**Hand-over after the visit to the packing hall**

The customer lifts boxes from a belt to pallets by hand, and two people are off with bad backs. They want a six-axis collaborative robot arm with a vacuum gripper that can work beside people without a fence. Other packers ask for the same; plan on 400 a year.

**What it must do**
- Carry 10 kg, gripper included, at 1300 mm from the shoulder. Boxes weigh up to 8 kg; the smallest top is 200 x 300 mm.
- Move the hand at 1 m/s and come back to a spot within ±0.1 mm.
- Swing 300° either way at the base, since pallets stand on several sides.
- Notice a bump against a person and stop. Hold its load when power fails. A trapped person must be freed even with no power.
- Show its state on all sides of the hand, and be taught there.

**Where it goes**
- On a bench with four M8 threads, 100 x 244 mm apart. The bench ends 90 mm from the pattern's centre, parallel to the 244 mm side; nothing fixed may stand past that edge.
- Two fitters lift it on: 45 kg at most, with gripper and everything below it.
- IP54, 0 to 45 °C, two shifts. A failed joint is swapped on site.

**What it connects to**
- Our controller: 48 V DC, 24 A, data and stop lines, through an M23 plug from the side.
- Tool face to ISO 9409-1-50-4-M6, since customers change grippers.
- Air at 5 bar in a 6 mm hose, switched in the cell, and the customer's 29 mm square USB camera, which rides on the hand.

**Money:** €13,000 to build.

**Maker:** a mid-sized automation firm with machining, sheet metal, welding, painting and assembly. It buys electronics, drives, plastics, rubber, forgings, composites, extrusions and every kind of casting.

**Design reasoning**

## What 10 kg at 1300 mm asks of each axis

I split the reach into 620 mm of upper arm, 559 of forearm and 121 from wrist centre to tool face. With the arm level:

- Shoulder (J2): 10 × 9.81 × 1.3 = 128 N m from the payload. The links are taken as 14 kg·m, or 137 N m: 265 in all. Piece by piece they come to about 13.6: upper arm 0.9, J3 2.9, J4 1.8, forearm 1.0, J5 and J6 6.2, flange 0.4, wires and hoses 0.4.
- Elbow (J3): 10 × 9.81 × 0.68 = 67 N m, about 106 with the links.
- Wrist bend (J5): 10 × 9.81 × 0.121 = 12 N m, about 13 with the flange.

J1 and J2 turn at 120°/s, which gives 1 m/s at any radius beyond 480 mm. J3 gets 180°/s and the wrist 225.

## Links that pass each other, and a wrist that meets in one point

With both arm links in one plane, the upper arm stops the forearm early as the elbow folds. I set them side by side. The tube's axis lies 191 mm from J1 and the forearm's 34.5, so 156.5 − 62 − 46 = 48.5 mm stays free between the elbow's neck and the forearm's root. The elbow travels ±160°.

J4, J5 and J6 cross in one point, so the controller can solve position and direction apart. J5's housing then stands 146 mm beside J4's axis, and the forearm becomes an S. A straight forearm is an easier casting, but puts the hand off J4's axis and adds 98 N × 0.146 m = 14 N m to J4.

## Choices that decide the rest

| Question | Taken | Loses | Why |
|---|---|---|---|
| Gear | hollow strain wave, ratio 101 | planetary | 3 arcmin of backlash is 1.1 mm at full reach |
| Feeling a bump | torque sensor in every joint | motor current | at 70% efficiency, 265/0.7 − 265 = 114 N m of loss hides 87 N at the hand |
| Joining links | spigots, screws leaning 14° | straight radial screws | those clamp the spigot but don't pull its shoulder shut |
| Housings | sand castings | die castings | seven casting shapes at 400 to 800 a year don't repay seven dies at this cost |
| Upper arm | extruded tube, two turned cones | one long casting | no pattern or core for a straight 388 mm tube |
| Hose and camera cable | outside, in loops | through the joints | with the wiring they would fill over half the wrist's bore and chafe as it twists |

## Six drives from one layout

From the output back, each joint stacks torque disc, output flange, gear, front bearing, motor, rear bearing plate, brake, encoders and drive board. Three motor sizes and four gear sizes cover all six. Continuous torque is (motor − drag) × 101 × 0.7; for J2, (4.3 − 0.2) × 101 × 0.7 = 290 N m.

| N m | J1, J2 | J3 | J4 | J5, J6 |
|---|---|---|---|---|
| Needed at rest | 265 (J2) | 106 | 14 | 13 (J5) |
| Motor, continuous / peak | 290 / 382 | 124 / 173 | 42 / 57 | 42 / 57 |
| Gear, average / peak | 281 / 433 | 140 / 204 | 64 / 107 | 51 / 70 |
| Drive limit, rated / peak | 280 / 346 | 120 / 163 | 40 / 50 | 40 / 50 |
| Brake × 101 | 505 | 202 | 61 | 61 |

J4 takes a larger gear than its torque asks, because its bearing carries the forearm: an estimated 152 N m of tilt at J3's peak, against 187 allowed. At full speed the motors turn 2020, 3030 and 3790 rpm; the windings must be confirmed for that.

The brakes close without power. A lever under each cap lifts the brake by hand.

## Carrying the bending from link to link

At the shoulder ports, twelve M5 screws at 7 kN press the shoulder with 12 × 7 × sin 14° = 20 kN. A tilt of 346 N m needs about 2 × 346 / 0.068 = 10 kN to keep it shut. Rubber bands cover the heads.

The tube is 96 mm across with a 3 mm wall. Behind the O-ring's chamfer at its ends 2.5 mm remains: 346 N m / 16,400 mm³ = 21 MPa, ribs ignored, against about 70 in fatigue. In the forearm, where the section is 62 x 48 mm with a 4 mm wall, J3's peak leaves about 163 × 382/680 = 92 N m, or 13 MPa, against about 60 for a casting hardened to T6.

In each torque disc eight blades carry the tilt. They are 10 mm wide at J1 and J2, and 4 at J4. With 7 and 3 mm, 265 N m of tilt and peak torque would put an estimated 174 MPa on J1's disc, and J4's would reach 176, against about 160 in fatigue; a stop with J2 at its 346 N m peak would go to 205. The tilt's share falls in step with the width and the torque's share faster, so at most 174 × 7/10 = 122, 176 × 3/4 = 132 and 205 × 7/10 = 144 MPa are left.

The foot's bolts lie on a 140 mm square and the bench's on 100 x 244, so a 25 mm adapter plate joins them. A foot that reached the bench's holes would make the base casting much larger.

## Materials and how the main families are made

| Pieces | Material | Process | What it asks of the shape |
|---|---|---|---|
| Base, housings, forearm | A356 | sand cast, machined, painted | draft, open mouths for cores, stock on seats |
| Upper arm tube | 6063-T6 | extruded, ends machined | constant section, ribs for screws |
| Cones | 6061-T6 | turned | round throughout |
| Torque discs, output flanges | 7075-T6 | turned, milled or drilled | window corners to suit a cutter |
| Bearing plates, encoder hubs, cable tubes | 6061-T6 | turned | seats on one axis |
| Rotor shafts | 42CrMo4 | turned, milled, ground | shoulders at the journals |
| Caps | PC-ABS | moulded, drilled | even 2.5 mm wall; three small caps share a mould |
| Wire guides | PA12 | printed | none for tooling |
| Tool flange | 7075-T6 | turned, drilled | standard face |
| Tool plate, cup stems | acetal, stainless 303 | routed; turned | flat sheet; round bar |

Gears, motors, brakes, bearings, code rings, seals, ejector, cups and the cell's air valve are bought.

## A gripper for the smallest box

Four 40 mm cups stand 90 x 200 mm apart and cover 130 x 240 mm. At 0.5 bar of vacuum they pull 4 × 63 = 251 N on a box of 78 N. The ejector rides on the forearm, so only 1.5 m of hose carries vacuum. Each arm comes with a normally open valve, packed loose and not in the model. It takes the place of the cell's own, since one that shuts without power would drop the box.

## Wires that twist, hoses that loop

Power, stop lines and data pass from board to board through the hollow joints, whose bore is 18 mm at J1 to J3 and 13 beyond. At J1, 395 mm of cable takes the full turn: 360/0.395 = 911° a metre. J5's sensor wires and J6's cables have it hardest, with 360/0.153 = 2350° a metre, and their life has to be proved before release. The wires are tied on both sides of each joint, so no twist reaches a plug.

Hose and camera cable are tied to every moving link, and each loop crosses one joint. On J1 and J2 an aluminium bar leads the drive board's 5 W into the casting.

## Building and opening it

1. Bond the stator into the housing; fit rotor, spring and bearing plate from the back.
2. Fit the gear from the front. The brake isn't on yet, so a socket on the shaft's hexagon holds it while the gear's nut is tightened.
3. Add output flange, brake, encoder hub, cable tube, torque disc and drive board.
4. Join the finished joints and links from the base up, threading and plugging the cables on the way, close the caps, then fit tool and hoses.

To swap a joint, take off the caps, unplug, cut the ties, peel back the bands and undo the port screws. The dowels lie along the axis, so the joint draws straight off. It then needs calibrating.

## Check against the brief

| Target | Verdict |
|---|---|
| 10 kg at 1300 mm | reach met with the hand in line, 1300, but missed with it plumb, as it lifts boxes: 1179; load to be tested, since J2 needs 265 of its 280 N m |
| 200 x 300 mm box, 8 kg | size met, 130 x 240; grip to be tested on real cardboard |
| 1 m/s; ±0.1 mm | to be tested |
| 300° each way | axis met, 360°; cable to be tested; hoses missed near the ends of travel, where they bend too tightly |
| Notice a bump | to be tested; a push straight through an axis makes no torque there |
| Hold load without power | arm met, 505 N m against 265 at J2; box missed once the cell's air runs out, since the cups then let go |
| Free a person without power | missed: a cap must come off first, which takes a tool, and the arm be held up |
| State light and teaching at the hand | met: light ring all round, keys on the last cap |
| Bench pattern and edge | met, foot reaches 88 mm of 90; the loose hose and camera cable hang past it |
| 45 kg | met: budget 36.5 kg, pieces add up to about 39.6 |
| IP54, 0 to 45 °C, two shifts | to be tested; the life of gears, bearings and torque discs over two shifts has still to be worked out |
| Joint swapped on site | to be tested |
| 48 V, M23, ISO tool face, air, camera | met; 24 A to be tested |
| €13,000 | not costed, so every part has to be priced before release; sand castings, shared joint parts and the extruded tube serve it |

Weak spots, all still open:

- **J2's margin.** Only 15 N m are left. A load centred beyond the tool face adds up to 10 N m per 100 mm, so 150 mm use them up.
- **Torque discs.** The wide blades at J1, J2 and J4 leave the gauges about half the strain that 7 and 3 mm would give, so a light bump stands out less from noise and drift.
- **Hoses.** Near the ends of travel they bend on 15 to 30 mm, where 30 to 35 is usual, and will wear early in a cell that works there.
- **Flange electronics.** At 45 °C and full tool current one diode reaches an estimated 134 °C.
- **Collisions with itself.** Travel has no hard stops and some links can meet, so the controller must keep them apart.

To do next; none of it is in the model that follows yet, and all of it holds up its release:

1. Lead each brake lever out through its cap to a sealed button that needs no tool and closes the brake when let go. That makes six more openings to seal. Its force and stroke have to be worked out, and a guard, so that nobody who leans on it drops the arm.
2. Have the cell fitted with the normally open valve, and with a tank behind a non-return valve, sized to run the ejector until someone takes the box off. That takes the ejector's air use on real cardboard, the minutes to bridge and the pressure that the tank may lose.
3. Lengthen the hose loops until none bends below 30 mm, since a cracked hose drops the box. Each length has to be tried through its joint's whole travel, so that the longer loops catch on nothing.
4. Ask the buyer whether 1179 mm with the hand plumb is enough. If not, the two arm links must grow by 121 mm together, which eats into J2's margin.
5. Get the tallest box's height from the buyer, and work out J2's load with the arm level and that box held straight out in line with it, and its motor's heat at 45 °C. Past 280 N m, J2 needs a larger motor and gear.
6. Measure the lightest bump that the torque discs tell from noise and drift, and compare it with the force allowed on a person. If it is too high, the discs must be redrawn.
7. Choose a flange diode rated well above 134 °C, or give it more copper to cool it.
8. Set travel limits and keep-out zones in the controller. With a brake lifted by hand they don't act, so work out which axes need a hard stop.

design.py (build123d, millimetres) builds the pieces and their assembly, and ends with product, the parts list, where each made piece names the folder of its shop programs. Its other words: bodies: what moves as one, the first standing still; joins: how the copies of a body hold; joints: a tree, each at 0 in the pose drawn; couples: gears, screws, belts and cables; order: each copy with the way it comes from, and how far; show: about six seconds of the product at work; stands: false if it is held, hung or bolted down; mounted: what a wall, door or bench holds; edge: stands at a table's edge; yearly: how many are made in a year; spec: the ratings, loads, sizes and flows of such a product; drives: what moves each axis; tools: tool points with their payload; unit: two parts of one bought reducer or screw; harnesses: wires and cables with their ends, holds and runs, cut to length. Part 1 of 3:

FILE: design.py
"""Six-axis collaborative arm, 10 kg at 1300 mm, with a torque sensor in each joint, an adapter plate and a four-cup vacuum tool."""

import math
from types import SimpleNamespace as Sizes

from build123d import *


# ---------------------------------------------------------------- Axes
SHOULDER_HEIGHT, UPPER_ARM, FOREARM, HAND = 152.5, 620, 559, 121
TUBE_OFFSET, ELBOW_OFFSET, WRIST_OFFSET = 191, 34.5, 146  # tube and J4 from J1; J5 housing from J4
FORWARD = 270  # heading of J1's zero, away from the base socket
POSE = (-56, 41, 84.5, -180, -54.5, 130)
TRAVEL = (360, 360, 160, 360, 360, 360)
GEAR_RATIO = 101  # 100:1 sets, flexspline on the housing and circular spline as the output

# ---------------------------------------------------------------- Screws and fits
# Cap screws are class 12.9 and button heads 10.9. Medium threadlocker holds them and seals the through-tapped holes; none goes near the plastic caps
PITCH = {2.5: 0.45, 3: 0.5, 4: 0.7, 5: 0.8, 6: 1, 8: 1.25, 10: 1.5}
CLEARANCE = {2.5: 2.9, 3: 3.4, 4: 4.5, 5: 5.5, 6: 6.6, 8: 9, 10: 11}
CAP_HEAD = {2.5: (4.5, 2), 3: (5.5, 2.5), 4: (7, 3), 5: (8.5, 4), 6: (10, 5), 8: (13, 6)}  # across, key
SUNK_HEAD = {3: (6.72, 2), 8: (17.92, 5)}
BUTTON_HEAD = {4: (7.6, 2.2, 2.5), 5: (9.5, 2.75, 3)}  # across, high, key
WASHER = 1.6
PLAY, GLUE = 0.02, 0.03  # a side: off a spigot, in a bonded seat
BEARING_PRESS, BEARING_SLIDE = 0.004, 0.005  # a side: inner rings are pressed on k5 seats first, and the outer rings slide into H6 seats
# The wave generator runs true to its gear within 0.015 as a rule, and 0.03 with all play taken up one way.
REGISTER, CAM_PLAY = 0.005, 0.002  # a side: h6 in H6 at the gear's case and the bearing plate, and off the wave generator's ground seat
FLAT_PLAY = 0.12  # a side, at the wave generator's flats: its round seat centres it, and the nut clamps it
LEAD, EDGE_BREAK = 0.5, 0.4  # chamfers: lead-ins, and edges that a hand meets

# ---------------------------------------------------------------- Ports
# One link's spigot sits in the next one's socket. Under a rubber band, screws on flat seats lean through clearance holes toward the shoulder,
# so that a quarter of each one's tension pulls the shoulder shut wherever its hole lies, and the rest clamps the socket on the spigot
# M5 at 6.5 N m (7 kN): 20 kN on the shoulder, where 346 N m of tilt asks 10. M4 at 3.2 N m (4.3 kN): 12.5 kN, where the forearm's 152 N m asks 7.3;
# 8.3 kN at its slim end, where 60 N m asks 4.4.
PORT_PLAY, BAND, BAND_GRIP = 0.03, 1.5, 1
PORT_LEAN, PORT_SCREW_AT = 14, 5  # the screws cross the bore this far from the mouth
PORT_GRIP = {4: 2.9, 5: 3.8}  # of the socket's wall under a head
PORT_SEAT = Sizes(depth={4: 10.5, 5: 12}, end_r=7)  # a dovetail notch from the mouth
DOWEL, SMALL_DOWEL, PORT_DOWEL = (4, 10), (3, 10), (3, 8)  # one clocks each cone, sensor, port and the tool flange; all lie along the axis and stay in when it is parted
SEAL_CHAMFER, SEAL_AT = 1.4, 0.43  # corner groove that squeezes a 1 mm O-ring by 15%, and the cord's middle from both faces
TIP_GAP = 0.15  # a spigot stops short of the socket's floor, where its O-ring lies
SHOULDER_PORT = Sizes(r=73, bore=64.5, inside=58, depth=16, screws=12, screw=(5, 12))
TUBE_PORT = Sizes(r=62, bore=55, inside=49, depth=13, screws=12, screw=(4, 10))
ELBOW_PORT = Sizes(r=54, bore=47, inside=42, depth=12, screws=12, screw=(4, 10))
WRIST_PORT = Sizes(r=46, bore=39, inside=34, depth=12, screws=12, screw=(4, 10))
FOREARM_PORT = Sizes(r=32, bore=25, inside=18, depth=12, screws=8, screw=(4, 10))

# ---------------------------------------------------------------- Joints
# A joint's frame: origin where its axis meets its neck's, +z toward the cap, +x out of the neck.
WALL, STOCK, END_DRAFT, NECK_BLEND = 4.5, 2, 15, 3
SEAM_SLANT, GASKET, GASKET_SHEET, LIP_HEIGHT, LIP_WALL, LIP_PLAY = 25, 2, 3, 13, 3.5, 0.9
CAP_WALL, TONGUE_DEPTH = 2.5, 2
CAP_SCREW_ANGLES, CAP_SCREW_RISE = (55, 130, 230, 305), 8
# The shoulder of a cap's screw seats on the metal pad and takes the 0.5 N m; its flat head only keeps the plastic in place. A dry nylon patch locks it
CAP_SCREW = Sizes(head=6.5, sunk=1, shoulder=4.5, thread=5)
SEAT_STOCK, PAD_R, PAD_PLAY = 1.5, 3.3, 0.15  # the gasket's ledge and the cap's four screw pads are milled
RUNNING_GAP, COLLAR, SEAL_GRIP = 0.5, 5, 0.15  # the mouth's dust seal runs on the sensor's collar
BEARING_WIDTH, TUBE_BEARING_WIDTH, SEAL_WIDTH, SPRING_HEIGHT = 7, 4, 4, 2
# The nut clamps the wave generator with 30, 20 and 12 N m by frame; its friction alone then carries four times the motor's peak
NUT = Sizes(pitch=1, thread=6.5, thick=4, wall=3.5, gap=0.6)
BOSS, TUBE_SCREW_ANGLES, HUB_SCREW_ANGLES = 6, (180, 270), (135, 225)
PLATE_THICK, PLATE_RIM, PLATE_SPIGOT = 11, 4, 2.5
POST_ANGLES, BRAKE_ANGLES = (60, 180, 300), (0, 120, 240)
PLATE_SCREW, PLATE_SCREW_ANGLES = (3, 10), (80, 130, 168, 255, 280)  # they hold bearing plate and brake to the housing
BOARD, READER, READ_GAP = 1.6, 2.6, 0.4
# Each code ring has a master and a nonius track of fine poles, whose field dies away within 2 mm
OUTPUT_RING = Sizes(r=16.7, read_at=13.5, thick=2, poles="32/31 pole pairs of 1.5")
MOTOR_RING = Sizes(bore=21, r=27.5, read_at=24.3, thick=2, poles="64/63 pole pairs of 1.28")
GUIDE = Sizes(screws_at=16, thick=2, ear=6, finger=(2.5, 4, 12), tie_at=9)
EDGE_TIE = Sizes(y=7, apart=6, inset=3.2, d=2.8)  # two holes at the drive board's flat edge
HEAT_BRIDGE = Sizes(thick=12, width=40, at=49, angle=220, pad=1, screws=(-2, 6), screw=(3, 25))
SENSOR_BOARD = Sizes(r=25, bore=11.5, screws_at=GUIDE.screws_at, spacer=2, plug=(-18.5, 0), gauge_plug=19)
BRAKE_LEVER = Sizes(angle=150, reach=9, width=8, thick=2, rise=7)
# A sensor has eight tall blades, which carry the tilt and give under torque, and four beams cut down to a thin web, which torque shears and tilt hardly strains
SPOKES, GAUGES = 12, 4
WEB = Sizes(length=6, blend=1, at=0.55)  # at: the gauged face lies this share of the height from the hub's face, in the tilt's neutral plane
BOARD_TURN = 45  # from a sensor's gauges to its board's screws and its port's dowel


def joint_sizes(**given):
    """Adds the heights that follow from a joint's stack of parts."""
    j = Sizes(**given)
    j.front, j.crown = j.flank[0][1], j.flank[-1][1]
    j.face = j.front - j.ring
    j.spline_z = j.gear_z - j.gear_length
    j.hub_z = j.spline_z - j.flange
    j.hub_face, j.dowel_at = j.hub_z - j.hub, j.hub_screws[1] + j.dowel_out
    j.floor = j.gear_z + j.bulkhead
    j.seal_z = j.floor - BEARING_WIDTH - LEAD - SEAL_WIDTH
    j.stack_z = j.floor + j.end_turns + 1.5
    j.plate_z = j.stack_z + j.stack + j.end_turns + 0.5
    j.sleeve_top = j.plate_z + PLATE_SPIGOT
    j.brake_z = j.plate_z + PLATE_THICK
    j.brake_top = j.brake_z + j.brake_length
    j.board_z = j.sleeve_top + PLATE_RIM + j.post
    j.post_r, j.sleeve_r = j.stator_r + 3.5, j.stator_r + 7
    j.ring_top = j.board_z - READER - READ_GAP
    j.board_r, j.plate_flat = j.sleeve_r + 0.5, j.brake_r + 0.5
    j.flat = max(j.plate_flat, MOTOR_RING.r + 2)
    j.track_r, j.cam_r, j.end_r, j.shaft_bore = (j.shaft_r - step for step in (0.5, 1.5, 2.5, 4))
    j.across_flats, j.hexagon = 2 * j.cam_r - 1.5, 2 * j.shaft_r - 4
    j.cam_z, j.boss_z = j.spline_z + j.teeth + 6, min(j.gear_z, j.seal_z - 1.5)
    j.tube_bore, j.tube_seat, j.boss_r = j.tube_r - 1, j.tube_r + 0.25, j.tube_r + 3.5
    j.mouth_r, j.collar_r = j.gear_r + 0.5, j.gear_r - 3.5
    j.window_r = min(j.port.inside, j.spline_r + 3) - 0.5
    j.gauge_r, j.gauge_z = (j.hub_r + j.window_r) / 2, j.hub_face + WEB.at * j.hub
    return j


# flank: radius and height of the outside, mouth to crown. size names the gear, frame the motor and what goes with it.
# The high-torque gears of size 32, 25, 20 and 17 bear 281, 140, 64 and 51 N m on average, and peaks of 433, 204, 107 and 70.
# At 70% through the gear, less 0.2, 0.15 and 0.1 N m of drag in seals and bearings, the motors give 290, 124 and 42 N m without end, and peaks of 382, 173 and 57.
# The two larger motors have 20 poles, whose thin yoke and short end turns leave room for a wide rotor and a long stack.
# spokes: width of a gauged beam and of a blade; web: its thickness; corner: of the windows between them.
# dowel_out: how far the hub's dowel stands outside the circle of its screws, clear of their counterbores
# preload: of the rotor bearings in N, above the wave generator's thrust at peak torque (217, 131 and 59). Gear, motor, brake and their seats
LARGE = joint_sizes(
    size=32, frame=32, flank=((74.5, -84), (77, -10), (75, 48), (69.5, 80), (58, 102), (36, 118)), ring=15, seam=46, step=107, tongue=(34, 9, 16, 18),
    gear_z=-36, gear_r=71, gear_length=42, race=22, spline_r=55, cup_r=41, teeth=14, gear_screws=(12, 66, 5, 30), spline_screws=(16, 50, 5, 12),
    flange=11, rim=5, hub=20, hub_r=36, hub_screws=(12, 29, 6, 25), dowel_out=0, spokes=(12, 10), web=1.7, corner=3.5, port=SHOULDER_PORT,
    bulkhead=15, shaft_r=17.5, bearing_r=23.5, seal_r=21, nose_seal_r=18.5, tube_r=10, tube_nose=17, tube_bearing=("6704", 13.5),
    stator_r=50, gap_r=34, stack=32, end_turns=5, coils=24, poles=20, brake_r=42, brake_length=20, post=40,
    bearing="6807", preload=300, motor="4.3 N m, 5.6 peak", brake="5 N m 17 W", amps=17, rated=280, peak=346, speed=120,
    grams=Sizes(case=1250, spline=1350, wave=330, stator=960, rotor=530, brake=485, disc=60, bearing=28))
MEDIUM = joint_sizes(
    size=25, frame=25, flank=((59.5, -68), (66, -8), (64.5, 40), (59, 70), (50, 88), (40, 97)), ring=12.5, seam=41, step=85, tongue=(32, 8, 13, 15),
    gear_z=-31, gear_r=55, gear_length=34, race=19, spline_r=42.5, cup_r=32, teeth=11, gear_screws=(12, 51, 4, 25), spline_screws=(16, 38.5, 4, 10),
    flange=9, rim=4, hub=13, hub_r=29, hub_screws=(12, 23, 5, 16), dowel_out=3, spokes=(8, 4), web=1.4, corner=3, port=ELBOW_PORT,
    bulkhead=14, shaft_r=15, bearing_r=21, seal_r=18.5, nose_seal_r=16, tube_r=10, tube_nose=15, tube_bearing=("6704", 13.5),
    stator_r=40, gap_r=26, stack=23, end_turns=4.5, coils=24, poles=20, brake_r=33, brake_length=18, post=38,
    bearing="6806", preload=200, motor="1.9 N m, 2.6 peak", brake="2 N m 9 W", amps=11.4, rated=120, peak=163, speed=180,
    grams=Sizes(case=560, spline=590, wave=150, stator=510, rotor=225, brake=265, disc=35, bearing=24))
SMALL = joint_sizes(
    size=17, frame=17, flank=((46.5, -62), (50, -10), (49, 35), (45.5, 60), (38.5, 81), (29, 94)), ring=12, seam=33, step=75, tongue=(31.5, 7.5, 9, 12),
    gear_z=-30, gear_r=40, gear_length=26.5, race=15, spline_r=30, cup_r=22, teeth=8, gear_screws=(12, 37, 3, 20), spline_screws=(16, 27, 3, 8),
    flange=7, rim=3, hub=11, hub_r=21.5, hub_screws=(8, 16.5, 4, 14), dowel_out=0, spokes=(4.5, 2.5), web=1, corner=2.5, port=WRIST_PORT,
    bulkhead=13, shaft_r=12.5, bearing_r=18.5, seal_r=16, nose_seal_r=13, tube_r=7.5, tube_nose=14, tube_bearing=("6702", 10.5),
    stator_r=30, gap_r=18.5, stack=18, end_turns=5, coils=12, poles=10, brake_r=26, brake_length=14, post=34,
    bearing="6805", preload=130, motor="0.7 N m, 0.9 peak", brake="0.6 N m 6 W", amps=5, rated=40, peak=50, speed=225,
    grams=Sizes(case=240, spline=260, wave=60, stator=260, rotor=65, brake=125, disc=15, bearing=21))
# J4 is the wrist's drive with the next gear, whose bearing takes 187 N m of tilt: the loaded forearm puts 93 on it at rest and 152 at J3's peak.
# Its sensor's blades are taller and wider than the wrist's for the same reason
ROLL = joint_sizes(**vars(SMALL) | dict(
    size=20, flank=((48.5, -62), (50.4, -10), *SMALL.flank[2:]),
    gear_z=-28, gear_r=45, gear_length=28.5, race=15.5, spline_r=35, cup_r=26, gear_screws=(12, 42, 3, 20), spline_screws=(16, 31, 3, 10),
    flange=8, rim=4, hub=17, hub_r=24, hub_screws=(8, 18, 5, 20), spokes=(5, 4), bulkhead=11,
    grams=Sizes(**vars(SMALL.grams) | dict(case=320, spline=350, wave=85))))

# The small cap's narrow crown stands on round shoulders, and runs on down the back as the floor of a deep groove. side: radius and height.
WRIST_CAP = Sizes(top=100, side=((47, 24), (45, 42), (41.5, 55), (33, 76), (27, 104)), top_round=5, shoulder_round=6, root_round=1.5)

# A neck: its port, its length from the joint's axis, and its radius at the barrel with where that begins to flare.
SHOULDER_NECK = Sizes(port=SHOULDER_PORT, length=TUBE_OFFSET + LARGE.face, root=None)
TUBE_NECK = Sizes(port=TUBE_PORT, length=82, root=None)
ELBOW_NECK = Sizes(port=ELBOW_PORT, length=TUBE_OFFSET - ELBOW_OFFSET + MEDIUM.face, root=(46, 30))
BEND_NECK = Sizes(port=FOREARM_PORT, length=72, root=(41, 20))
WRIST_NECK = Sizes(port=WRIST_PORT, length=WRIST_OFFSET + SMALL.face, root=None)

# ---------------------------------------------------------------- Base
ADAPTER = Sizes(width=160, length=280, thick=25, corner=1, bolts=(100, 244))
BENCH_EDGE = 90
FOOT = Sizes(width=176, waist=3, corner=16, thick=12, bolts=140, pins=(130, 100), floor=5, draft=1.5)
BASE_HEIGHT = SHOULDER_HEIGHT + LARGE.face
INLET = Sizes(width=48, height=36, corner=8, blend=6, z=19, face=FOOT.width / 2, bore=20, flange=26, screws=19.8)  # M23 square flange socket
TIE_MOUNT = Sizes(at=(-20, 30), turn=45, length=15, width=10, height=7, floor=3.5)  # holds the bus on the base's floor

# ---------------------------------------------------------------- Upper arm
TUBE = Sizes(r=48, end_r=47.5, wall=3, ribs=8, rib_r=5.5, rib_at=41.5, seat=3, screw=(6, 20))
SHOULDER_CONE = Sizes(port=SHOULDER_PORT, start=SHOULDER_NECK.length, length=34, belly=(66.5, 17), end_r=53)
ELBOW_CONE = Sizes(port=TUBE_PORT, start=TUBE_NECK.length, length=30, belly=(60, 15), end_r=54)
CONE_SEAM = Sizes(at=9, width=1, depth=0.5)  # from the small end
CONE_FLOOR, CONE_BORE = 8, 30
TUBE_START = SHOULDER_CONE.start + SHOULDER_CONE.length - TUBE.seat
TUBE_LENGTH = UPPER_ARM - TUBE_START - (ELBOW_CONE.start + ELBOW_CONE.length - TUBE.seat)

# ---------------------------------------------------------------- Forearm
# Sections: along J4, to the side, lean in degrees, half width in the plane of the bend, half width across it.
FOREARM_ROWS = ((40, 0, 0, 46, 46), (75, 0, 0, 46, 46), (115, 0, 0, 45, 44), (160, 0, 1, 41, 38), (205, 3, 9, 36, 31), (250, 16, 24, 33, 26),
                (298, 44, 36, 31, 24), (356, 90.5, 39, 30, 23), (392, 118, 33, 29, 23), (428, 137, 21, 29, 23.5), (452, 143.5, 10, 28.5, 25), (471, 145.5, 3, 29, 28), (489, WRIST_OFFSET, 0, 32, 32))
FOREARM_WALL = 4
FOREARM_ROOT, FOREARM_END = -SMALL.face, FOREARM - BEND_NECK.length

# ---------------------------------------------------------------- Tool flange, ISO 9409-1-50-4-M6
LIGHT = Sizes(r=45, inside=42, top=-72, height=10, gasket=1, squeezed=0.8)
SKIRT = Sizes(r=39.5, inside=33, seat=3, screws=8, screws_at=36.25, screw=(3, 16), lead_angle=135)
FLANGE = Sizes(r=43, pilot_r=31.5, pilot=6, recess_r=15.75, recess=6, bolts_at=25, pin=6, room_r=31, floor=12)
TOOL_SOCKET = Sizes(angles=(0, 270), z=-100, thread=10, pitch=0.75, collar=13, sunk=3)
FLANGE_BOARD = Sizes(r=29.5, screws_at=25, screw_angles=(90, 210, 330), spacer=3, bus=(-2, 2), sockets=((11, 2), (-2, -12)), light=(-11, 15))
KEYPAD = Sizes(r=23, thick=0.8, key_r=5, keys_at=14, lead=(-6, 12))

# ---------------------------------------------------------------- Vacuum tool
TOOL = Sizes(cups=(90, 200), thick=6, lobe_r=24, hollows=(130, 22), sleeve=10)
STEM = Sizes(r=6, below=46, thread=8, thread_length=16.5, tip=6, above=26, bores=(5, 3), nipple=7, neck=(8, 4))
CUP = Sizes(r=20, height=26, neck_r=12.5, bore=7.7)
FITTING = Sizes(rise=8, reach=17, r=5.5, turns=(180, 270, 0, 90), ports=(-15, 105))
CAMERA = Sizes(width=29, height=20, lens_r=8, lens=10, screws=20, turn=45)
# The flat ejector lies on the side of the forearm, at one of its sections. head, waist and silencer: high, long.
EJECTOR = Sizes(row=7, lift=2.5, thick=11, head=(28, 18.5), waist=(20, 5.5), silencer=(23, 50), round=2.5, port=5)
HOSE_ELBOW = Sizes(r=4.4, drop=7, reach=13, thread=4, swivels=(-25, -40))
HOSE, CABLE, TIE_WIDTH, TIE_THICK, TIE_KNOT = 6, 3.5, 4.8, 1.2, 2.8
TUBE_TIE = 16  # from the tube's lower end

DOWN = (Align.CENTER, Align.CENTER, Align.MAX)
UP = (Align.CENTER, Align.CENTER, Align.MIN)
FLIP = Rot(180, 0, 0)
BACK = Plane(origin=(0, 0, 0), x_dir=(-1, 0, 0), z_dir=(0, 1, 0))  # radius toward -x, height along z
NECK = Plane(origin=(0, 0, 0), x_dir=(0, 0, -1), z_dir=(0, -1, 0))  # radius toward -z, height along x


# ================================================================ Shared features
def tan(degrees):
    return math.tan(math.radians(degrees))


def polar(r, angle):
    return r * math.cos(math.radians(angle)), r * math.sin(math.radians(angle))


def spaced(count, half_step=True):
    return [(k + 0.5 * half_step) * 360 / count for k in range(count)]


def on_circle(r, z, angles, facing=Location()):
    return [Pos(*polar(r, a), z) * facing for a in angles]


def radial(r, z, angles):
    return [Rot(0, 0, a) * Pos(r, 0, z) * Rot(0, 90, 0) for a in angles]


def on_corners(x, y, z, facing=Location()):
    return [Pos(i * x / 2, k * y / 2, z) * facing for i, k in ((1, 1), (-1, 1), (-1, -1), (1, -1))]


def ring(inner, outer, z0, z1, *lead_in):
    return [(inner, z0, *lead_in), (outer, z0), (outer, z1), (inner, z1)]


def half_section(profile):
    """The face inside (radius, height) corners; a third number chamfers a corner, "arc" makes it the middle of an arc."""
    with BuildSketch() as section:
        with BuildLine():
            for before, corner, after in zip(profile[-1:] + profile, profile, profile[1:] + profile[:1]):
                if "arc" in corner:
                    ThreePointArc(before[:2], corner[:2], after[:2])
                elif "arc" not in after:
                    Line(corner[:2], after[:2])
        make_face()
        for r, z, size in (c for c in profile if len(c) == 3 and "arc" not in c):
            chamfer(section.vertices().sort_by_distance((r, z, 0))[0], size)
    return section.face()


def turn(profile, mode=Mode.ADD, plane=BACK):
    """Revolves a profile into the part being built."""
    revolve(plane * half_section(profile), Axis(plane.origin, plane.y_dir), mode=mode)


def holes(places, d, depth, thread=0, pitch=0, sink=0, counterbore=None, reamed=False):
    """A set of like holes, each running down from its place. thread is the tapped length."""
    return Sizes(places=places, d=d, depth=depth, thread=thread, pitch=pitch, sink=sink, counterbore=counterbore, reamed=reamed)


def tapped(places, d, length, through=False):
    return holes(places, d, length if through else length + 2 * PITCH[d], thread=length, pitch=PITCH[d])


def countersunk(places, d, depth):
    return holes(places, CLEARANCE[d], depth, sink=SUNK_HEAD[d][0])


def counterbored(places, d, depth, head_depth):
    return holes(places, CLEARANCE[d], depth, counterbore=(CAP_HEAD[d][0] + 0.5, head_depth))


def drill(*sets):
    """Cuts sets of holes into the part being built."""
    for h in sets:
        r, core = h.d / 2, (h.d - h.pitch) / 2
        mouth = [(r, 1)]
        if h.sink:
            mouth = [(h.sink / 2 + 1, 1), (r, r - h.sink / 2)]
        if h.counterbore:
            wide, deep = h.counterbore
            mouth = [(wide / 2, 1), (wide / 2, -deep), (r, -deep)]
        bottom = [(r, -h.thread), (core, -h.thread), (core, -h.depth)] if 0 < h.thread < h.depth else [(r, -h.depth)]
        with Locations(*h.places):
            add(turned([(0, 1), *mouth, *bottom, (0, -h.depth)]), mode=Mode.SUBTRACT)


def turned(profile, *hole_sets):
    with BuildPart() as piece:
        turn(profile)
        drill(*hole_sets)
    return piece.part


def port_screw_places(port, at, out):
    """On each screw's axis, this far outside the bore."""
    return [at * p * Rot(0, PORT_LEAN, 0) * Pos(0, 0, out) for p in radial(port.bore, -PORT_SCREW_AT, spaced(port.screws, False))]


def socket_holes(port, at):
    """at: the socket's mouth, z pointing out of it."""
    d = port.screw[0]
    return holes(port_screw_places(port, at, PORT_GRIP[d]), CLEARANCE[d], PORT_GRIP[d] + 1.5)


def screw_seat(port):
    """The flat under a port screw's head: its distance from the axis at its foot, its depth from the mouth, and its width."""
    d = port.screw[0]
    depth = PORT_SEAT.depth[d]
    return port.bore + PORT_GRIP[d] / math.cos(math.radians(PORT_LEAN)) - (depth - PORT_SCREW_AT) * tan(PORT_LEAN), depth, 2 * d


def spigot_holes(port, at):
    """at: the spigot's shoulder, z pointing away from its tip."""
    return tapped(port_screw_places(port, at, 1), port.screw[0], port.bore - port.inside + 3, through=True)


def port_dowel_place(port):
    """In the shoulder, between two screws."""
    return Pos(*polar(port.bore + 2.5, 180 / port.screws))


def socket_dowel(port, at):
    return holes([at * port_dowel_place(port)], PORT_DOWEL[0] + 0.05, PORT_DOWEL[1] / 2 + 0.5, reamed=True)


def spigot_dowel(port, at, angle=0):
    return holes([at * Rot(0, 0, angle) * port_dowel_place(port) * FLIP], PORT_DOWEL[0], PORT_DOWEL[1] / 2, reamed=True)


def spigot_corners(port, shoulder):
    r = port.bore - PORT_PLAY
    return (r, shoulder - port.depth + TIP_GAP, SEAL_CHAMFER - TIP_GAP), (r, shoulder)


def machine_socket(port, at):
    """Faces a cast mouth, and cuts its bore, the band's seat and the screws' seats."""
    seat, inner, (foot, depth, width) = port.r - BAND, port.bore - 8, screw_seat(port)
    with BuildPart(mode=Mode.PRIVATE) as notch:
        with BuildSketch(Plane.XY.offset(-depth)):
            SlotCenterToCenter(width, 2 * PORT_SEAT.end_r, rotation=90)
        extrude(amount=depth + 1, taper=PORT_LEAN)
    with Locations(at):
        add(turned([(inner, -port.depth), (port.bore, -port.depth), (port.bore, 0, 0.3), (seat, 0), (seat, -port.depth), (port.r + 3, -port.depth), (port.r + 3, 6), (inner, 6)]), mode=Mode.SUBTRACT)
        with PolarLocations(foot + PORT_SEAT.end_r, port.screws):
            add(notch.part, mode=Mode.SUBTRACT)
    drill(socket_holes(port, at), socket_dowel(port, at))


def flatted_bore(r, across, flats, z0, z1):
    """Cuts a bore with flats, and a lead-in at both ends."""
    with BuildSketch(mode=Mode.PRIVATE) as bore:
        Circle(r)
        for angle in spaced(flats, False)[:flats // 2]:
            Rectangle(across, 3 * r, rotation=angle, mode=Mode.INTERSECT)
    mouth = bore.face().scale(1 + 0.3 / r)
    loft([Pos(0, 0, z) * face for z, face in ((z0, mouth), (z0 + LEAD, bore.face()), (z1 - LEAD, bore.face()), (z1, mouth))], ruled=True, mode=Mode.SUBTRACT)


# ================================================================ Housings and caps
def flank_line(j):
    return Edge.make_spline([Vector(r, z) for r, z in j.flank])


def bullet(j, inset=0, plane=BACK):
    """The outside of housing and cap as one body, or a surface that far inside it."""
    line = flank_line(j)
    points = [line @ t + (line % t).rotate(Axis.Z, 90) * inset for t in (k / 14 for k in range(15))]
    points = [points[0] - (line % 0) * 10, *points, points[-1] + (line % 1) * 5]
    with BuildPart() as body:
        with BuildSketch(plane):
            with BuildLine():
                Spline(*points)
                Polyline(points[-1], (0, points[-1].Y), (0, points[0].Y), points[0])
            make_face()
        revolve(axis=Axis.Z)
    return body.part


def seam_plane(j, rise=0):
    return Plane(Pos(0, 0, j.seam) * Rot(0, -SEAM_SLANT, 0)).offset(rise)


def cap_screw_places(j, inset=0):
    """Square to the flank, a little above the slanted seam."""
    line, places = flank_line(SMALL if j is ROLL else j), []  # J4 wears the wrist's cap
    height = j.seam + CAP_SCREW_RISE / math.cos(math.radians(SEAM_SLANT))
    for angle in CAP_SCREW_ANGLES:
        ray = Axis((0, height, 0), (1, polar(tan(SEAM_SLANT), angle)[0], 0))
        point = line.find_intersection_points(ray)[0]
        lean = line.tangent_angle_at(line.param_at_point(point)) - 90
        places.append(Rot(0, 0, angle) * Pos(point.X, 0, point.Y) * Rot(0, 90 - lean, 0) * Pos(0, 0, -inset))
    return places


def neck_mouth(neck):
    return Pos(neck.length, 0, 0) * Rot(0, 90, 0)


def neck_line(neck, inset):
    r = neck.port.r - inset
    if not neck.root:
        return [(r, 0)]
    root_r, flare = neck.root
    return [(root_r - inset, 0), (root_r - inset, flare), (r, neck.length - neck.port.depth - inset)]


def housing_outside(j, neck, pad_stock=SEAT_STOCK):
    """The solid casting: barrel, neck and the lip under the cap, with stock on both mouths, the ledge and the pads."""
    mouth, end, r = j.front - STOCK, neck.length + STOCK, j.flank[0][0]
    with BuildPart() as lip:
        add(bullet(j, CAP_WALL + LIP_PLAY))
        split(bisect_by=seam_plane(j, LIP_HEIGHT), keep=Keep.BOTTOM)
        split(bisect_by=seam_plane(j, -2), keep=Keep.TOP)
    with BuildPart() as casting:
        add(bullet(j))
        barrel_edges = casting.edges()
        turn([(0, 0), *neck_line(neck, 0), (neck.port.r, end), (0, end + neck.port.r * tan(END_DRAFT))], plane=NECK)
        barrel = casting.faces().filter_by(GeomType.REVOLUTION).sort_by(SortBy.AREA)[-1]
        fillet([e for e in barrel.edges() if e.bounding_box().min.X > 0 and e not in barrel_edges], NECK_BLEND)
        turn([(0, mouth - r * tan(END_DRAFT)), (r + 3, mouth + 3 * tan(END_DRAFT)), (r + 3, mouth - 30), (0, mouth - 30)], Mode.SUBTRACT)
        split(bisect_by=seam_plane(j, SEAT_STOCK), keep=Keep.BOTTOM)
        add(lip.part)
        with Locations(*cap_screw_places(j, CAP_WALL + PAD_PLAY)):  # the cap is screwed down on four pads and clears the lip between them
            add(turned([(0, -1.5), (PAD_R + 1.2, -1.5), (PAD_R - 0.8 * pad_stock, pad_stock), (0, pad_stock)]))
    return casting.part


def housing_room(j, neck):
    """The cored room: gear chamber, bulkhead bore, motor sleeve, the cable way round it and the neck, running out past all three mouths."""
    port = neck.port
    throat = neck.length - port.depth - 4
    with BuildPart() as mouth:
        add(bullet(j, CAP_WALL + LIP_PLAY + LIP_WALL))
        split(bisect_by=seam_plane(j, -8), keep=Keep.TOP)
    with BuildPart() as gear_wall:
        add(bullet(j, 0.5))
        split(bisect_by=Plane.XY.offset(j.floor), keep=Keep.BOTTOM)
    with BuildPart() as room:
        add(bullet(j, WALL))
        split(bisect_by=seam_plane(j, -5), keep=Keep.BOTTOM)
        add(mouth.part)
        turn([(0, 0), *neck_line(neck, WALL), (port.r - WALL, throat), (port.bore - STOCK, throat + 3), (port.bore - STOCK, neck.length + 25), (0, neck.length + 29)], plane=NECK)
        add(gear_wall.part, mode=Mode.SUBTRACT)
        turn([(0, j.floor - 1), (j.sleeve_r + 3, j.floor - 1), (j.sleeve_r, j.floor + 2), (j.sleeve_r, j.sleeve_top + STOCK), (j.stator_r - 2 - STOCK / 2, j.sleeve_top + STOCK),
              (j.stator_r - 2 - STOCK, j.floor + STOCK, 2), (0, j.floor + STOCK)], Mode.SUBTRACT)
        dish, land, boss = j.floor - 6, j.spline_r + 2, j.bearing_r + 4
        turn([(0, j.front - 29), (j.gear_r - STOCK, j.front - 25), (j.gear_r - STOCK, j.gear_z - STOCK, 2), (land, j.gear_z - STOCK), (land - 3, dish), (boss + 1, dish),
              (boss - 1, j.boss_z - STOCK), (j.shaft_r - 1, j.boss_z - STOCK), (j.shaft_r - 1, j.floor + 5), (0, j.floor + 5)])
    return room.part


def housing_holes(j):
    count, r, d, length = j.gear_screws
    return Sizes(gear=tapped(on_circle(r, j.gear_z, spaced(count), FLIP), d, length - j.race + 1.5),
                 posts=tapped(on_circle(j.post_r, j.sleeve_top, POST_ANGLES), 3, 7.5),
                 plate=tapped(on_circle(j.post_r, j.sleeve_top, PLATE_SCREW_ANGLES), 3, 7.5),
                 cap=tapped(cap_screw_places(j, CAP_WALL), 3, LIP_PLAY + LIP_WALL + 0.5, through=True))


def ledge_outline(j):
    """The inner edge of the gasket and of its ledge, as arcs in the plane of the seam."""
    plane = seam_plane(j, GASKET / 2)
    edge = plane.to_local_coords(section(bullet(SMALL if j is ROLL else j, CAP_WALL + PAD_PLAY), plane, mode=Mode.PRIVATE).face()).outer_wire()
    points = [(p.X, p.Y) for p in edge.positions([k / 24 for k in range(24)])]
    with BuildSketch() as outline:
        with BuildLine():
            for k in range(0, len(points), 2):
                ThreePointArc(points[k - 2], points[k - 1], points[k])
        make_face()
    return outline.face()


def make_housing(j, neck):
    bearing_z, seat_r, seal_top = j.floor - BEARING_WIDTH, j.bearing_r + BEARING_SLIDE, j.front + SEAL_WIDTH + 0.2
    with BuildPart() as ledge:
        Cylinder(2 * j.gear_r, GASKET, align=UP)
        extrude(ledge_outline(j), GASKET, dir=(0, 0, 1), mode=Mode.SUBTRACT)
    with BuildPart() as housing:
        add(housing_outside(j, neck, pad_stock=0))
        add(housing_room(j, neck), mode=Mode.SUBTRACT)
        # The seats of dust seal, gear, shaft seal, bearing and stator in one line
        turn([(0, j.front - 9), (j.gear_r + 12, j.front - 9), (j.gear_r + 12, j.front), (j.mouth_r, j.front, LEAD), (j.mouth_r, seal_top), (j.gear_r, seal_top), (j.gear_r, j.gear_z),
              (j.spline_r - 2, j.gear_z), (j.bearing_r + 6, j.boss_z), (j.shaft_r + 1, j.boss_z),
              (j.shaft_r + 1, j.seal_z), (j.seal_r, j.seal_z), (j.seal_r, bearing_z, LEAD), (seat_r, bearing_z), (seat_r, j.floor, LEAD),
              (j.stator_r - 2, j.floor), (j.stator_r - 2, j.stack_z), (j.stator_r, j.stack_z), (j.stator_r, j.sleeve_top, LEAD),
              (j.sleeve_r + 0.3, j.sleeve_top), (j.sleeve_r + 0.3, j.sleeve_top + 3), (0, j.sleeve_top + 3)], Mode.SUBTRACT)
        add(seam_plane(j) * ledge.part, mode=Mode.SUBTRACT)
        machine_socket(neck.port, neck_mouth(neck))
        drill(*vars(housing_holes(j)).values())
    return housing.part


def stepped_cap_body(j, inset):
    """Shoulder and elbow: the crown steps down, and the step sweeps into a sunk tongue that runs down the back."""
    low, tip_r, top_half, blend = j.tongue
    wide = j.flank[1][0] + 5
    edge_r = flank_line(j).find_intersection_points(Axis((0, j.step, 0), (1, 0, 0)))[0].X
    with BuildPart() as relief:
        turn([(edge_r - 15, j.step - 1.1 * inset), (edge_r + 15, j.step - 1.1 * inset), (edge_r + 15, j.crown + 20), (edge_r - 15, j.crown + 20)], plane=Plane.XZ)
        turn(ring(0, edge_r, j.step + 3, j.crown + 20), plane=Plane.XZ)
        with BuildSketch(Plane.YZ.offset(-wide)):
            with BuildLine():
                side = Line((top_half, j.step - blend), (tip_r, low + tip_r))
                sweep_out = TangentArc(side @ 0, (top_half + blend, j.step), tangent=-(side % 0))
                top = Polyline(sweep_out @ 1, (top_half + blend, j.crown), (0, j.crown))
                mirror([side, sweep_out, *top.edges()], Plane.YZ)
                TangentArc(side @ 1, (-tip_r, low + tip_r), tangent=side % 1)
            make_face()
            if inset:
                offset(amount=inset, kind=Kind.INTERSECTION)
        extrude(amount=wide - 20, dir=(1, 0, 0.05))
        add(bullet(j, inset + TONGUE_DEPTH, Plane.XZ), mode=Mode.SUBTRACT)
    with BuildPart() as body:
        add(bullet(j, inset, Plane.XZ))
        split(bisect_by=Plane.XY.offset(j.crown - inset), keep=Keep.BOTTOM)
        add(relief.part, mode=Mode.SUBTRACT)
    return body.part


def crowned_cap_body(j, inset):
    """Wrist: the shoulders' round edge sweeps down both sides of the groove."""
    (low, tip_r, top_half, blend), c, wide = j.tongue, WRIST_CAP, j.flank[1][0] + 5
    with BuildPart() as grooved:
        with Locations((0, 0, -10)):
            Box(2 * wide, 2 * wide, j.step - inset + 10, align=UP)
        with BuildSketch(Plane.YZ):
            with BuildLine():
                side = Line((top_half + inset, j.step), (tip_r + inset, low + tip_r))
                TangentArc(side @ 1, (-tip_r - inset, low + tip_r), tangent=side % 1)
                mirror([side, Line(side @ 0, (0, j.step))], Plane.YZ)
            make_face()
        extrude(amount=wide, dir=(-1, 0, 0), mode=Mode.SUBTRACT)
        fillet(grooved.edges().filter_by(Axis.X).group_by(Axis.Z)[-1].sort_by(SortBy.LENGTH)[:2], blend - inset)
    with BuildPart() as crown:
        with BuildSketch(Plane.XZ):
            with BuildLine():
                side = Spline(*((r - 1.05 * inset, z) for r, z in c.side))
                Polyline(side @ 1, (0, c.side[-1][1]), (0, c.side[0][1]), side @ 0)
            make_face()
        revolve(axis=Axis.Z)
        split(bisect_by=Plane.XY.offset(c.top - inset), keep=Keep.BOTTOM)
        fillet(crown.edges().sort_by(Axis.Z)[-1], c.top_round - inset)
    with BuildPart() as body:
        add(bullet(j, inset, Plane.XZ))
        add(grooved.part, mode=Mode.INTERSECT)
        flank = body.faces().filter_by(GeomType.REVOLUTION)[0]
        fillet([e for e in flank.edges() if e.bounding_box().min.Z > 0], c.shoulder_round - inset)
        add(crown.part)
        crown_side = body.faces().filter_by(GeomType.REVOLUTION).sort_by(Axis.Z)[-1]
        fillet([e for e in crown_side.edges() if e.bounding_box().max.Z < j.step + CAP_WALL], c.root_round + inset)
    return body.part


def cap_body(j, inset):
    """The cap's outside, or a surface that far inside it."""
    return (crowned_cap_body if j is SMALL else stepped_cap_body)(j, inset)


def cap_holes(j):
    return holes(cap_screw_places(j), CAP_SCREW.shoulder + 0.2, CAP_WALL + 0.5, counterbore=(CAP_SCREW.head + 0.5, CAP_SCREW.sunk))


KEYPAD_HOLE = holes([Pos(*KEYPAD.lead, WRIST_CAP.top)], 8, CAP_WALL + 0.5)


def make_cap(j, *more_holes):
    with BuildPart() as cap:
        add(cap_body(j, 0))
        split(bisect_by=seam_plane(j, GASKET), keep=Keep.TOP)
        add(cap_body(j, CAP_WALL), mode=Mode.SUBTRACT)
        drill(cap_holes(j), *more_holes)
    return cap.part


def gasket_outlines(j):
    """Inner and outer edge, in the plane of the seam."""
    plane = seam_plane(j, GASKET / 2)
    return ledge_outline(j), plane.to_local_coords(section(bullet(j), plane, mode=Mode.PRIVATE).face())


def make_gasket(j):
    inner, outer = gasket_outlines(j)
    with BuildPart() as gasket:
        extrude(outer, GASKET_SHEET, dir=(0, 0, 1))
        extrude(inner, GASKET_SHEET, dir=(0, 0, 1), mode=Mode.SUBTRACT)
    return gasket.part


def make_band(port):
    return turned(ring(port.r - BAND - BAND_GRIP, port.r, 0.3 - port.depth, -0.3))  # at its free size; stretched on, it stands 1 proud


# ================================================================ Made parts of a joint
def shaft_profile(j):
    """From the front: seal track, thread, seat of the wave generator, seal track, bearing, magnets, bearing, the brake's hexagon and the encoder hub's seat."""
    front, back, bearing_z = j.spline_z - SEAL_WIDTH, j.brake_top + 5, j.floor - BEARING_WIDTH
    seat, journal = j.shaft_r + 1.5, j.shaft_r + BEARING_PRESS
    return [(j.shaft_bore, front), (j.end_r, front, LEAD), (j.end_r, j.spline_z - LEAD), (j.cam_r, j.spline_z + LEAD),
            (j.cam_r, j.spline_z + NUT.thread), (j.cam_r - CAM_PLAY, j.spline_z + NUT.thread + NUT.pitch), (j.cam_r - CAM_PLAY, j.cam_z), (j.track_r, j.cam_z, 0.3),
            (j.track_r, bearing_z - LEAD), (journal, bearing_z + LEAD), (journal, j.floor), (seat, j.floor),
            (seat, j.stack_z - 3), (seat + 1, j.stack_z - 3), (seat + 1, j.stack_z), (seat - GLUE, j.stack_z), (seat - GLUE, j.plate_z, 0.3), (journal, j.plate_z),
            (journal, j.plate_z + BEARING_WIDTH), (j.track_r - PLAY, j.plate_z + BEARING_WIDTH + 1), (j.track_r - PLAY, j.brake_top - 1, 1.4), (j.end_r - 0.01, j.brake_top - 1),
            (j.end_r - 0.01, back, 0.3), (j.shaft_bore, back)]


def shaft_flats(j):
    """Count, size across, from and to: two for the wave generator, six for the brake disc."""
    return (2, j.across_flats, j.spline_z - 1, j.cam_z), (6, j.hexagon, j.brake_top - 6, j.brake_top)


def make_shaft(j):
    with BuildPart() as shaft:
        turn(shaft_profile(j))
        for count, across, z0, z1 in shaft_flats(j):
            with Locations((0, 0, z0)), PolarLocations(across / 2 + 2, count):
                Box(4, 2 * j.shaft_r, z1 - z0, align=UP, mode=Mode.SUBTRACT)
    return shaft.part


def tube_bearing_z(j):
    return j.ring_top - OUTPUT_RING.thick - RUNNING_GAP - TUBE_BEARING_WIDTH


def encoder_hub_profile(j):
    """It sits on the rotor shaft's end, and carries the motor's code ring and the cable tube's bearing."""
    low, shaft_end, floor, ring_z = j.brake_top - 0.5, j.brake_top + 5, tube_bearing_z(j), j.ring_top - MOTOR_RING.thick
    collar, seat, lip, pilot = j.end_r + 4, j.tube_bearing[1] + BEARING_SLIDE, j.tube_r + 1.8, MOTOR_RING.bore - GLUE
    return [(j.end_r, low, 0.3), (collar, low, 0.3), (collar, ring_z - 3), (MOTOR_RING.r, ring_z - 3, 0.3), (MOTOR_RING.r, ring_z), (pilot, ring_z), (pilot, ring_z + 1.5, 0.3),
            (pilot - 2, ring_z + 1.5), (pilot - 2, ring_z - 0.8), (seat, ring_z - 0.8, 0.3), (seat, floor), (lip, floor), (lip, shaft_end), (j.end_r, shaft_end)]


def encoder_hub_holes(j):
    return tapped(radial(j.end_r + 4, j.brake_top + 2.5, HUB_SCREW_ANGLES), 3, 4.5, through=True)


def make_encoder_hub(j):
    return turned(encoder_hub_profile(j), encoder_hub_holes(j))


def bearing_plate_profile(j):
    seat, pocket = j.bearing_r + BEARING_SLIDE, j.plate_z + BEARING_WIDTH + SPRING_HEIGHT
    return [(seat, j.plate_z, LEAD), (j.stator_r - REGISTER, j.plate_z, LEAD), (j.stator_r - REGISTER, j.sleeve_top), (j.sleeve_r, j.sleeve_top, 0.3),
            (j.sleeve_r, j.sleeve_top + PLATE_RIM, 0.3), (j.brake_r, j.sleeve_top + PLATE_RIM), (j.brake_r, j.brake_z, LEAD), (j.shaft_r + 2.5, j.brake_z),
            (j.shaft_r + 2.5, pocket), (seat, pocket)]


BRIDGE_HEIGHT = LARGE.post - HEAT_BRIDGE.pad
BRIDGE_PLACE = Rot(0, 0, HEAT_BRIDGE.angle) * Pos(HEAT_BRIDGE.at, 0, LARGE.sleeve_top + PLATE_RIM)
BRIDGE_SCREWS = [Pos(HEAT_BRIDGE.screws[0], side * HEAT_BRIDGE.screws[1]) for side in (1, -1)]
BRIDGE_HOLES = counterbored([Pos(0, 0, BRIDGE_HEIGHT) * p for p in BRIDGE_SCREWS], 3, BRIDGE_HEIGHT, BRIDGE_HEIGHT - HEAT_BRIDGE.screw[1] + 5.5)


def bearing_plate_holes(j):
    bridge = dict(bridge=tapped([BRIDGE_PLACE * p for p in BRIDGE_SCREWS], 3, PLATE_RIM + PLATE_SPIGOT, through=True)) if j is LARGE else {}
    return Sizes(posts=holes(on_circle(j.post_r, j.sleeve_top + PLATE_RIM, POST_ANGLES), CLEARANCE[3], PLATE_RIM),
                 screws=holes(on_circle(j.post_r, j.sleeve_top + PLATE_RIM, PLATE_SCREW_ANGLES), CLEARANCE[3], PLATE_RIM),
                 brake=tapped(on_circle(j.brake_r - 3.25, j.brake_z, BRAKE_ANGLES), 3, PLATE_THICK, through=True), **bridge)


def make_bearing_plate(j):
    with BuildPart() as plate:
        turn(bearing_plate_profile(j))
        split(bisect_by=Plane.YZ.offset(j.plate_flat), keep=Keep.BOTTOM)  # the motor's leads pass this flat
        drill(*vars(bearing_plate_holes(j)).values())
    return plate.part


def make_heat_bridge():
    """Leads the large drive's 5 W from its ground planes, through a gap pad, into the bearing plate and the casting."""
    with BuildPart() as bridge:
        Box(HEAT_BRIDGE.thick, HEAT_BRIDGE.width, BRIDGE_HEIGHT, align=UP)
        drill(BRIDGE_HOLES)
    return bridge.part


def nose_seal_z(j):
    return j.spline_z - SEAL_WIDTH - 0.7


def output_flange_profile(j):
    """Its boss holds the cable tube and centres the sensor."""
    rim, bore, tip = j.spline_z - j.rim, j.tube_seat, j.hub_z - BOSS
    return [(bore, tip, 0.3), (j.boss_r - PLAY, tip, LEAD), (j.boss_r - PLAY, j.hub_z), (j.hub_r, j.hub_z, LEAD), (j.hub_r + 2.5, rim), (j.spline_r + 2, rim, LEAD), (j.spline_r + 2, j.spline_z + 2.5),
            (j.spline_r + PLAY, j.spline_z + 2.5, LEAD), (j.spline_r + PLAY, j.spline_z), (j.nose_seal_r, j.spline_z, LEAD), (j.nose_seal_r, nose_seal_z(j)), (bore, nose_seal_z(j), LEAD)]


def hub_angles(j):
    """Of the hub's screws, and of the dowel between two of them."""
    count = j.hub_screws[0]
    return [90 + a for a in spaced(count)], [90 - 360 / count]


def output_flange_holes(j):
    count, r, d, _ = j.spline_screws
    screws, dowel = hub_angles(j)
    return Sizes(spline=holes(on_circle(r, j.spline_z - j.rim, spaced(count), FLIP), CLEARANCE[d], j.rim),
                 tube=tapped(radial(j.boss_r, j.hub_z - BOSS / 2, TUBE_SCREW_ANGLES), 3, 4, through=True),
                 hub=tapped(on_circle(j.hub_screws[1], j.hub_z, screws, FLIP), j.hub_screws[2], j.flange, through=True),
                 dowel=holes(on_circle(j.dowel_at, j.hub_z, dowel, FLIP), 3, j.flange, reamed=True))


def make_output_flange(j):
    return turned(output_flange_profile(j), *vars(output_flange_holes(j)).values())


def cable_tube_profile(j):
    """Set screws hold its front in the output flange, and its back runs in the encoder hub; it draws out backward with its code ring."""
    front, step, top = j.spline_z - j.tube_nose, j.spline_z - 3, j.ring_top + 1.2
    seat, body, journal = j.tube_seat - PLAY, j.tube_r + 0.5, j.tube_r + BEARING_PRESS
    return [(j.tube_bore, front, 0.3), (seat, front, 0.3), (seat, step), (body, step + 1), (body, tube_bearing_z(j)), (journal, tube_bearing_z(j)), (journal, top, 0.3), (j.tube_bore, top, 0.3)]


def make_cable_tube(j):
    return turned(cable_tube_profile(j))


GUIDE_SCREWS = on_circle(GUIDE.screws_at, 0, (0, 180))

def make_wire_guide(j):
    """A rounded mouth at each end of the cable tube. One finger takes a tie for the bus and the other one for the sensor's wires, so no twist reaches a plug."""
    bore, low, (thick, wide, high) = j.tube_bore - 0.2, -BOARD - 1, GUIDE.finger
    with BuildPart() as guide:
        with BuildSketch():
            Circle(j.tube_r + 2)
            SlotCenterToCenter(2 * GUIDE.screws_at, GUIDE.ear)
            with Locations(*GUIDE_SCREWS):
                Circle(CLEARANCE[2.5] / 2, mode=Mode.SUBTRACT)
        extrude(amount=GUIDE.thick)
        Cylinder(j.tube_r, -low, align=DOWN)
        turn([(0, low), (bore + 0.4, low), (bore, low + 0.8), (bore, 0), (bore + 0.6, 1.4, "arc"), (bore + 2, GUIDE.thick), (0, GUIDE.thick)], Mode.SUBTRACT)
        with PolarLocations(bore + 0.1 + thick / 2, 2):
            Box(thick, wide, high, align=UP)
        with Locations((0, 0, GUIDE.tie_at)), PolarLocations(bore + 0.1 + thick, 2):
            Box(1.4, wide, 3, mode=Mode.SUBTRACT)
    return guide.part


def sensor_profile(j, skirt=False):
    """Hub, web and rim. The rim shows as a ring and ends in a spigot, or at J6 in the skirt under the light ring."""
    port, back, collar, bore = j.port, j.front - RUNNING_GAP, j.collar_r, j.boss_r
    if skirt:
        tip = LIGHT.top - LIGHT.height - SKIRT.seat
        rim = [(SKIRT.inside, j.hub_face), (SKIRT.inside, tip, 0.3), (SKIRT.r - PLAY, tip, LEAD), (SKIRT.r - PLAY, LIGHT.top), (LIGHT.r, LIGHT.top, 0.3)]
    else:
        tip = j.face - port.depth + TIP_GAP
        rim = [(port.inside, j.hub_face), (port.inside, tip, LEAD), *spigot_corners(port, j.face), (port.r, j.face, 0.3)]
    return [(bore, j.hub_face, 0.3), *rim, (j.flank[0][0], back, 0.3), (collar, back), (collar, j.front + COLLAR, 1), (collar - 2.5, j.front + COLLAR),
            (collar - 2.5, j.hub_z + 5), (j.spline_r + 3.5, j.hub_z), (bore, j.hub_z, LEAD)]


def sensor_windows(j):
    """Between the gauged beams and the blades."""
    with BuildSketch() as windows:
        Circle(j.window_r)
        Circle(j.hub_r, mode=Mode.SUBTRACT)
        for angle in spaced(SPOKES, False)[:SPOKES // 2]:
            Rectangle(2 * j.gear_r, j.spokes[angle not in spaced(GAUGES, False)], rotation=angle, mode=Mode.SUBTRACT)
        fillet(windows.vertices(), j.corner)
    return windows.sketch


def web_notches(j):
    """Across a gauged beam from both faces."""
    with BuildPart() as notches:
        with BuildSketch(Plane.XZ):
            with Locations((0, j.gauge_z - j.hub / 2), (0, j.gauge_z + j.web + j.hub / 2)):
                RectangleRounded(WEB.length, j.hub, WEB.blend)
        extrude(amount=j.spokes[0] / 2 + j.corner, both=True)
    return notches.part


def sensor_holes(j):
    _, r, d, length = j.hub_screws
    screws, dowel = hub_angles(j)
    return Sizes(hub=counterbored(on_circle(r, j.hub_face, screws, FLIP), d, j.hub, j.hub + j.flange - length - 0.6),
                 dowel=holes(on_circle(j.dowel_at, j.hub_face, dowel, FLIP), 3.05, j.hub, reamed=True),
                 board=tapped(on_circle(SENSOR_BOARD.screws_at, j.hub_face, (90 + BOARD_TURN, 270 + BOARD_TURN), FLIP), 2.5, 6))


SKIRT_TIP = LIGHT.top - LIGHT.height - SKIRT.seat
SKIRT_HOLES = tapped(on_circle(SKIRT.screws_at, SKIRT_TIP, spaced(SKIRT.screws), FLIP), 3, 7.5)
SKIRT_DOWEL = holes(on_circle(SKIRT.screws_at, SKIRT_TIP, [180], FLIP), SMALL_DOWEL[0], 6, reamed=True)
LIGHT_LEAD_HOLE = holes(radial(SKIRT.r, LIGHT.top - LIGHT.height / 2, [SKIRT.lead_angle]), 6, SKIRT.r - SKIRT.inside + 1)


def sensor_shoulder(j):
    return Pos(0, 0, j.face) * Rot(0, 0, BOARD_TURN)


def make_sensor(j, skirt=False):
    shoulder = sensor_shoulder(j)
    with BuildPart() as sensor:
        turn(sensor_profile(j, skirt))
        extrude(Pos(0, 0, j.hub_face) * sensor_windows(j), j.hub, dir=(0, 0, 1), mode=Mode.SUBTRACT)
        with PolarLocations(j.gauge_r, GAUGES):
            add(web_notches(j), mode=Mode.SUBTRACT)
        drill(*vars(sensor_holes(j)).values())
        drill(*((SKIRT_HOLES, SKIRT_DOWEL, LIGHT_LEAD_HOLE) if skirt else (spigot_holes(j.port, shoulder), spigot_dowel(j.port, shoulder))))
    return sensor.part


def board_holes(j):
    """Places and diameter of the drive board's holes for the wire guide and for the tie at its edge."""
    tie = [(j.flat - EDGE_TIE.inset, EDGE_TIE.y + side * EDGE_TIE.apart / 2) for side in (1, -1)]
    return ([(side * GUIDE.screws_at, 0) for side in (1, -1)], 2.7), (tie, EDGE_TIE.d)


def make_drive_board(j):
    with BuildPart() as board:
        with BuildSketch():
            Circle(j.board_r)
            split(bisect_by=Plane.YZ.offset(j.flat), keep=Keep.BOTTOM)
            Circle(j.tube_r + 0.2, mode=Mode.SUBTRACT)
            for places, d in board_holes(j):
                with Locations(*places):
                    Circle(d / 2, mode=Mode.SUBTRACT)
            with Locations(*on_circle(j.post_r, 0, POST_ANGLES)):
                Circle(1.6, mode=Mode.SUBTRACT)
            if j is LARGE:  # pegs of the Mega-Fit header
                with Locations(Pos(*drive_plugs(j).motor) * Pos(0, -2.3)), GridLocations(21.75, 0, 2, 1):
                    Circle(1.5, mode=Mode.SUBTRACT)
        extrude(amount=BOARD)
    return board.part


def drive_plugs(j):
    """Where the drive board's sockets stand. axis and neck: the bus's signal socket on that side, then its power sockets."""
    axis, neck = {32: (((-12, 21), (5, 23), (5, 32)), ((34, 24), (22, 15), (22, 24))),
                  25: (((4, 23), (-13, 17)), ((29, 22), (19, 15), (19, 23))),
                  17: (((-13, 21.5), (-13, 14)), ((12, 21.5), (15, 14)))}[j.frame]
    return Sizes(axis=axis, neck=neck, motor=(0, 9 + j.frame // 8 - j.board_r), brake=(j.flat - 4.5, -5), sensor=(-24, -7), keys=(24.7, 17), flange=(-25, 12))


def make_sensor_board():
    with BuildPart() as board:
        with BuildSketch():
            Circle(SENSOR_BOARD.r)
            Circle(SENSOR_BOARD.bore, mode=Mode.SUBTRACT)
            with Locations(*on_circle(SENSOR_BOARD.screws_at, 0, (90, 270))):
                Circle(1.35, mode=Mode.SUBTRACT)
        extrude(amount=BOARD)
    return board.part


# ================================================================ Bought parts of a joint
def roller_track(j, gap):  # rollers and gear teeth are left out
    """The vee of the crossed roller bearing, front to back."""
    r, middle = j.spline_r + 1.5 - gap, j.gear_z - 1.5 - j.race / 2
    return [(r, j.gear_z - j.race), (r, middle - j.size / 8), (r + j.size / 8, middle), (r, middle + j.size / 8)]


def make_gear_case(j):
    """Outer bearing ring and the hat-shaped flexspline."""
    count, r, d, _ = j.gear_screws
    groove = j.spline_r + 3
    return turned([(j.gear_r - REGISTER, j.gear_z - j.race), (j.gear_r - REGISTER, j.gear_z, LEAD), (groove + 1.4, j.gear_z), (groove + 1.4, j.gear_z - 0.8), (groove, j.gear_z - 0.8), (groove, j.gear_z),
                   (j.spline_r + 1.5, j.gear_z), (j.spline_r + 1.5, j.gear_z - 1), (j.cup_r - 0.7, j.gear_z - 1), (j.cup_r - 0.7, j.spline_z + 1.5), (j.cup_r, j.spline_z + 1.5),
                   (j.cup_r, j.gear_z - 1.7), (j.spline_r + 1.5, j.gear_z - 1.7), *roller_track(j, 0)[::-1]],
                  holes(on_circle(r, j.gear_z, spaced(count)), CLEARANCE[d], j.race))


def spline_threads(j):
    count, r, d, length = j.spline_screws
    return tapped(on_circle(r, j.spline_z, spaced(count), FLIP), d, length - j.rim + 1.5)


def make_circular_spline(j):
    """The rigid toothed ring, with the inner bearing ring."""
    mesh, groove = j.spline_z + j.teeth + 2, j.cup_r + 1
    return turned([(j.cup_r + 0.05, j.spline_z), (groove, j.spline_z), (groove, j.spline_z + 0.8), (groove + 1.4, j.spline_z + 0.8), (groove + 1.4, j.spline_z),
                   (j.spline_r, j.spline_z, LEAD), (j.spline_r, j.gear_z - j.race), *roller_track(j, 0.05), (j.spline_r + 1.45, j.gear_z - 3),
                   (j.cup_r + 1.5, j.gear_z - 3), (j.cup_r + 1.5, mesh), (j.cup_r + 0.05, mesh)], spline_threads(j))


def make_wave_generator(j):
    front, nut_z, r, recess = j.spline_z + 2.5, j.spline_z + NUT.gap + NUT.thick, j.cup_r - 0.75, j.cam_r + NUT.wall + 1
    with BuildPart() as cam:
        turn([(0, nut_z), (recess, nut_z), (recess, front), (r, front, LEAD), (r, front + j.teeth - 1, LEAD), (j.shaft_r + 4, front + j.teeth - 1), (j.shaft_r + 4, j.cam_z), (0, j.cam_z)])
        flatted_bore(j.cam_r, j.across_flats + 2 * FLAT_PLAY, 2, nut_z, j.cam_z)
    return cam.part


def make_lock_nut(j):
    with BuildPart() as nut:
        turn(ring(j.cam_r, j.cam_r + NUT.wall, 0, NUT.thick))
        with PolarLocations(j.cam_r + NUT.wall, 4):
            Box(3, 4, NUT.thick, align=UP, mode=Mode.SUBTRACT)
    return nut.part


def make_stator(j):
    bore = j.gap_r + 0.5
    with BuildPart() as stator:
        turn([(bore, j.stack_z), (j.stator_r - GLUE, j.stack_z, 0.3), (j.stator_r - GLUE, j.stack_z + j.stack), (bore, j.stack_z + j.stack)])
        with BuildSketch(Plane.XY.offset(j.stack_z - j.end_turns)):
            Circle(j.stator_r - 2.5)
            Circle(bore + 1, mode=Mode.SUBTRACT)
            for angle in spaced(j.coils)[:j.coils // 2]:
                Rectangle(2 * j.stator_r, 1.5, rotation=angle, mode=Mode.SUBTRACT)
        extrude(amount=j.stack + 2 * j.end_turns)
    return stator.part


def make_magnet_ring(j):
    with BuildPart() as rotor:
        turn(ring(j.shaft_r + 1.5, j.gap_r, j.stack_z, j.stack_z + j.stack + 1, LEAD))
        with Locations((0, 0, j.stack_z)), PolarLocations(j.gap_r, j.poles):
            Box(4, 1.5, j.stack + 1, align=UP, mode=Mode.SUBTRACT)
    return rotor.part
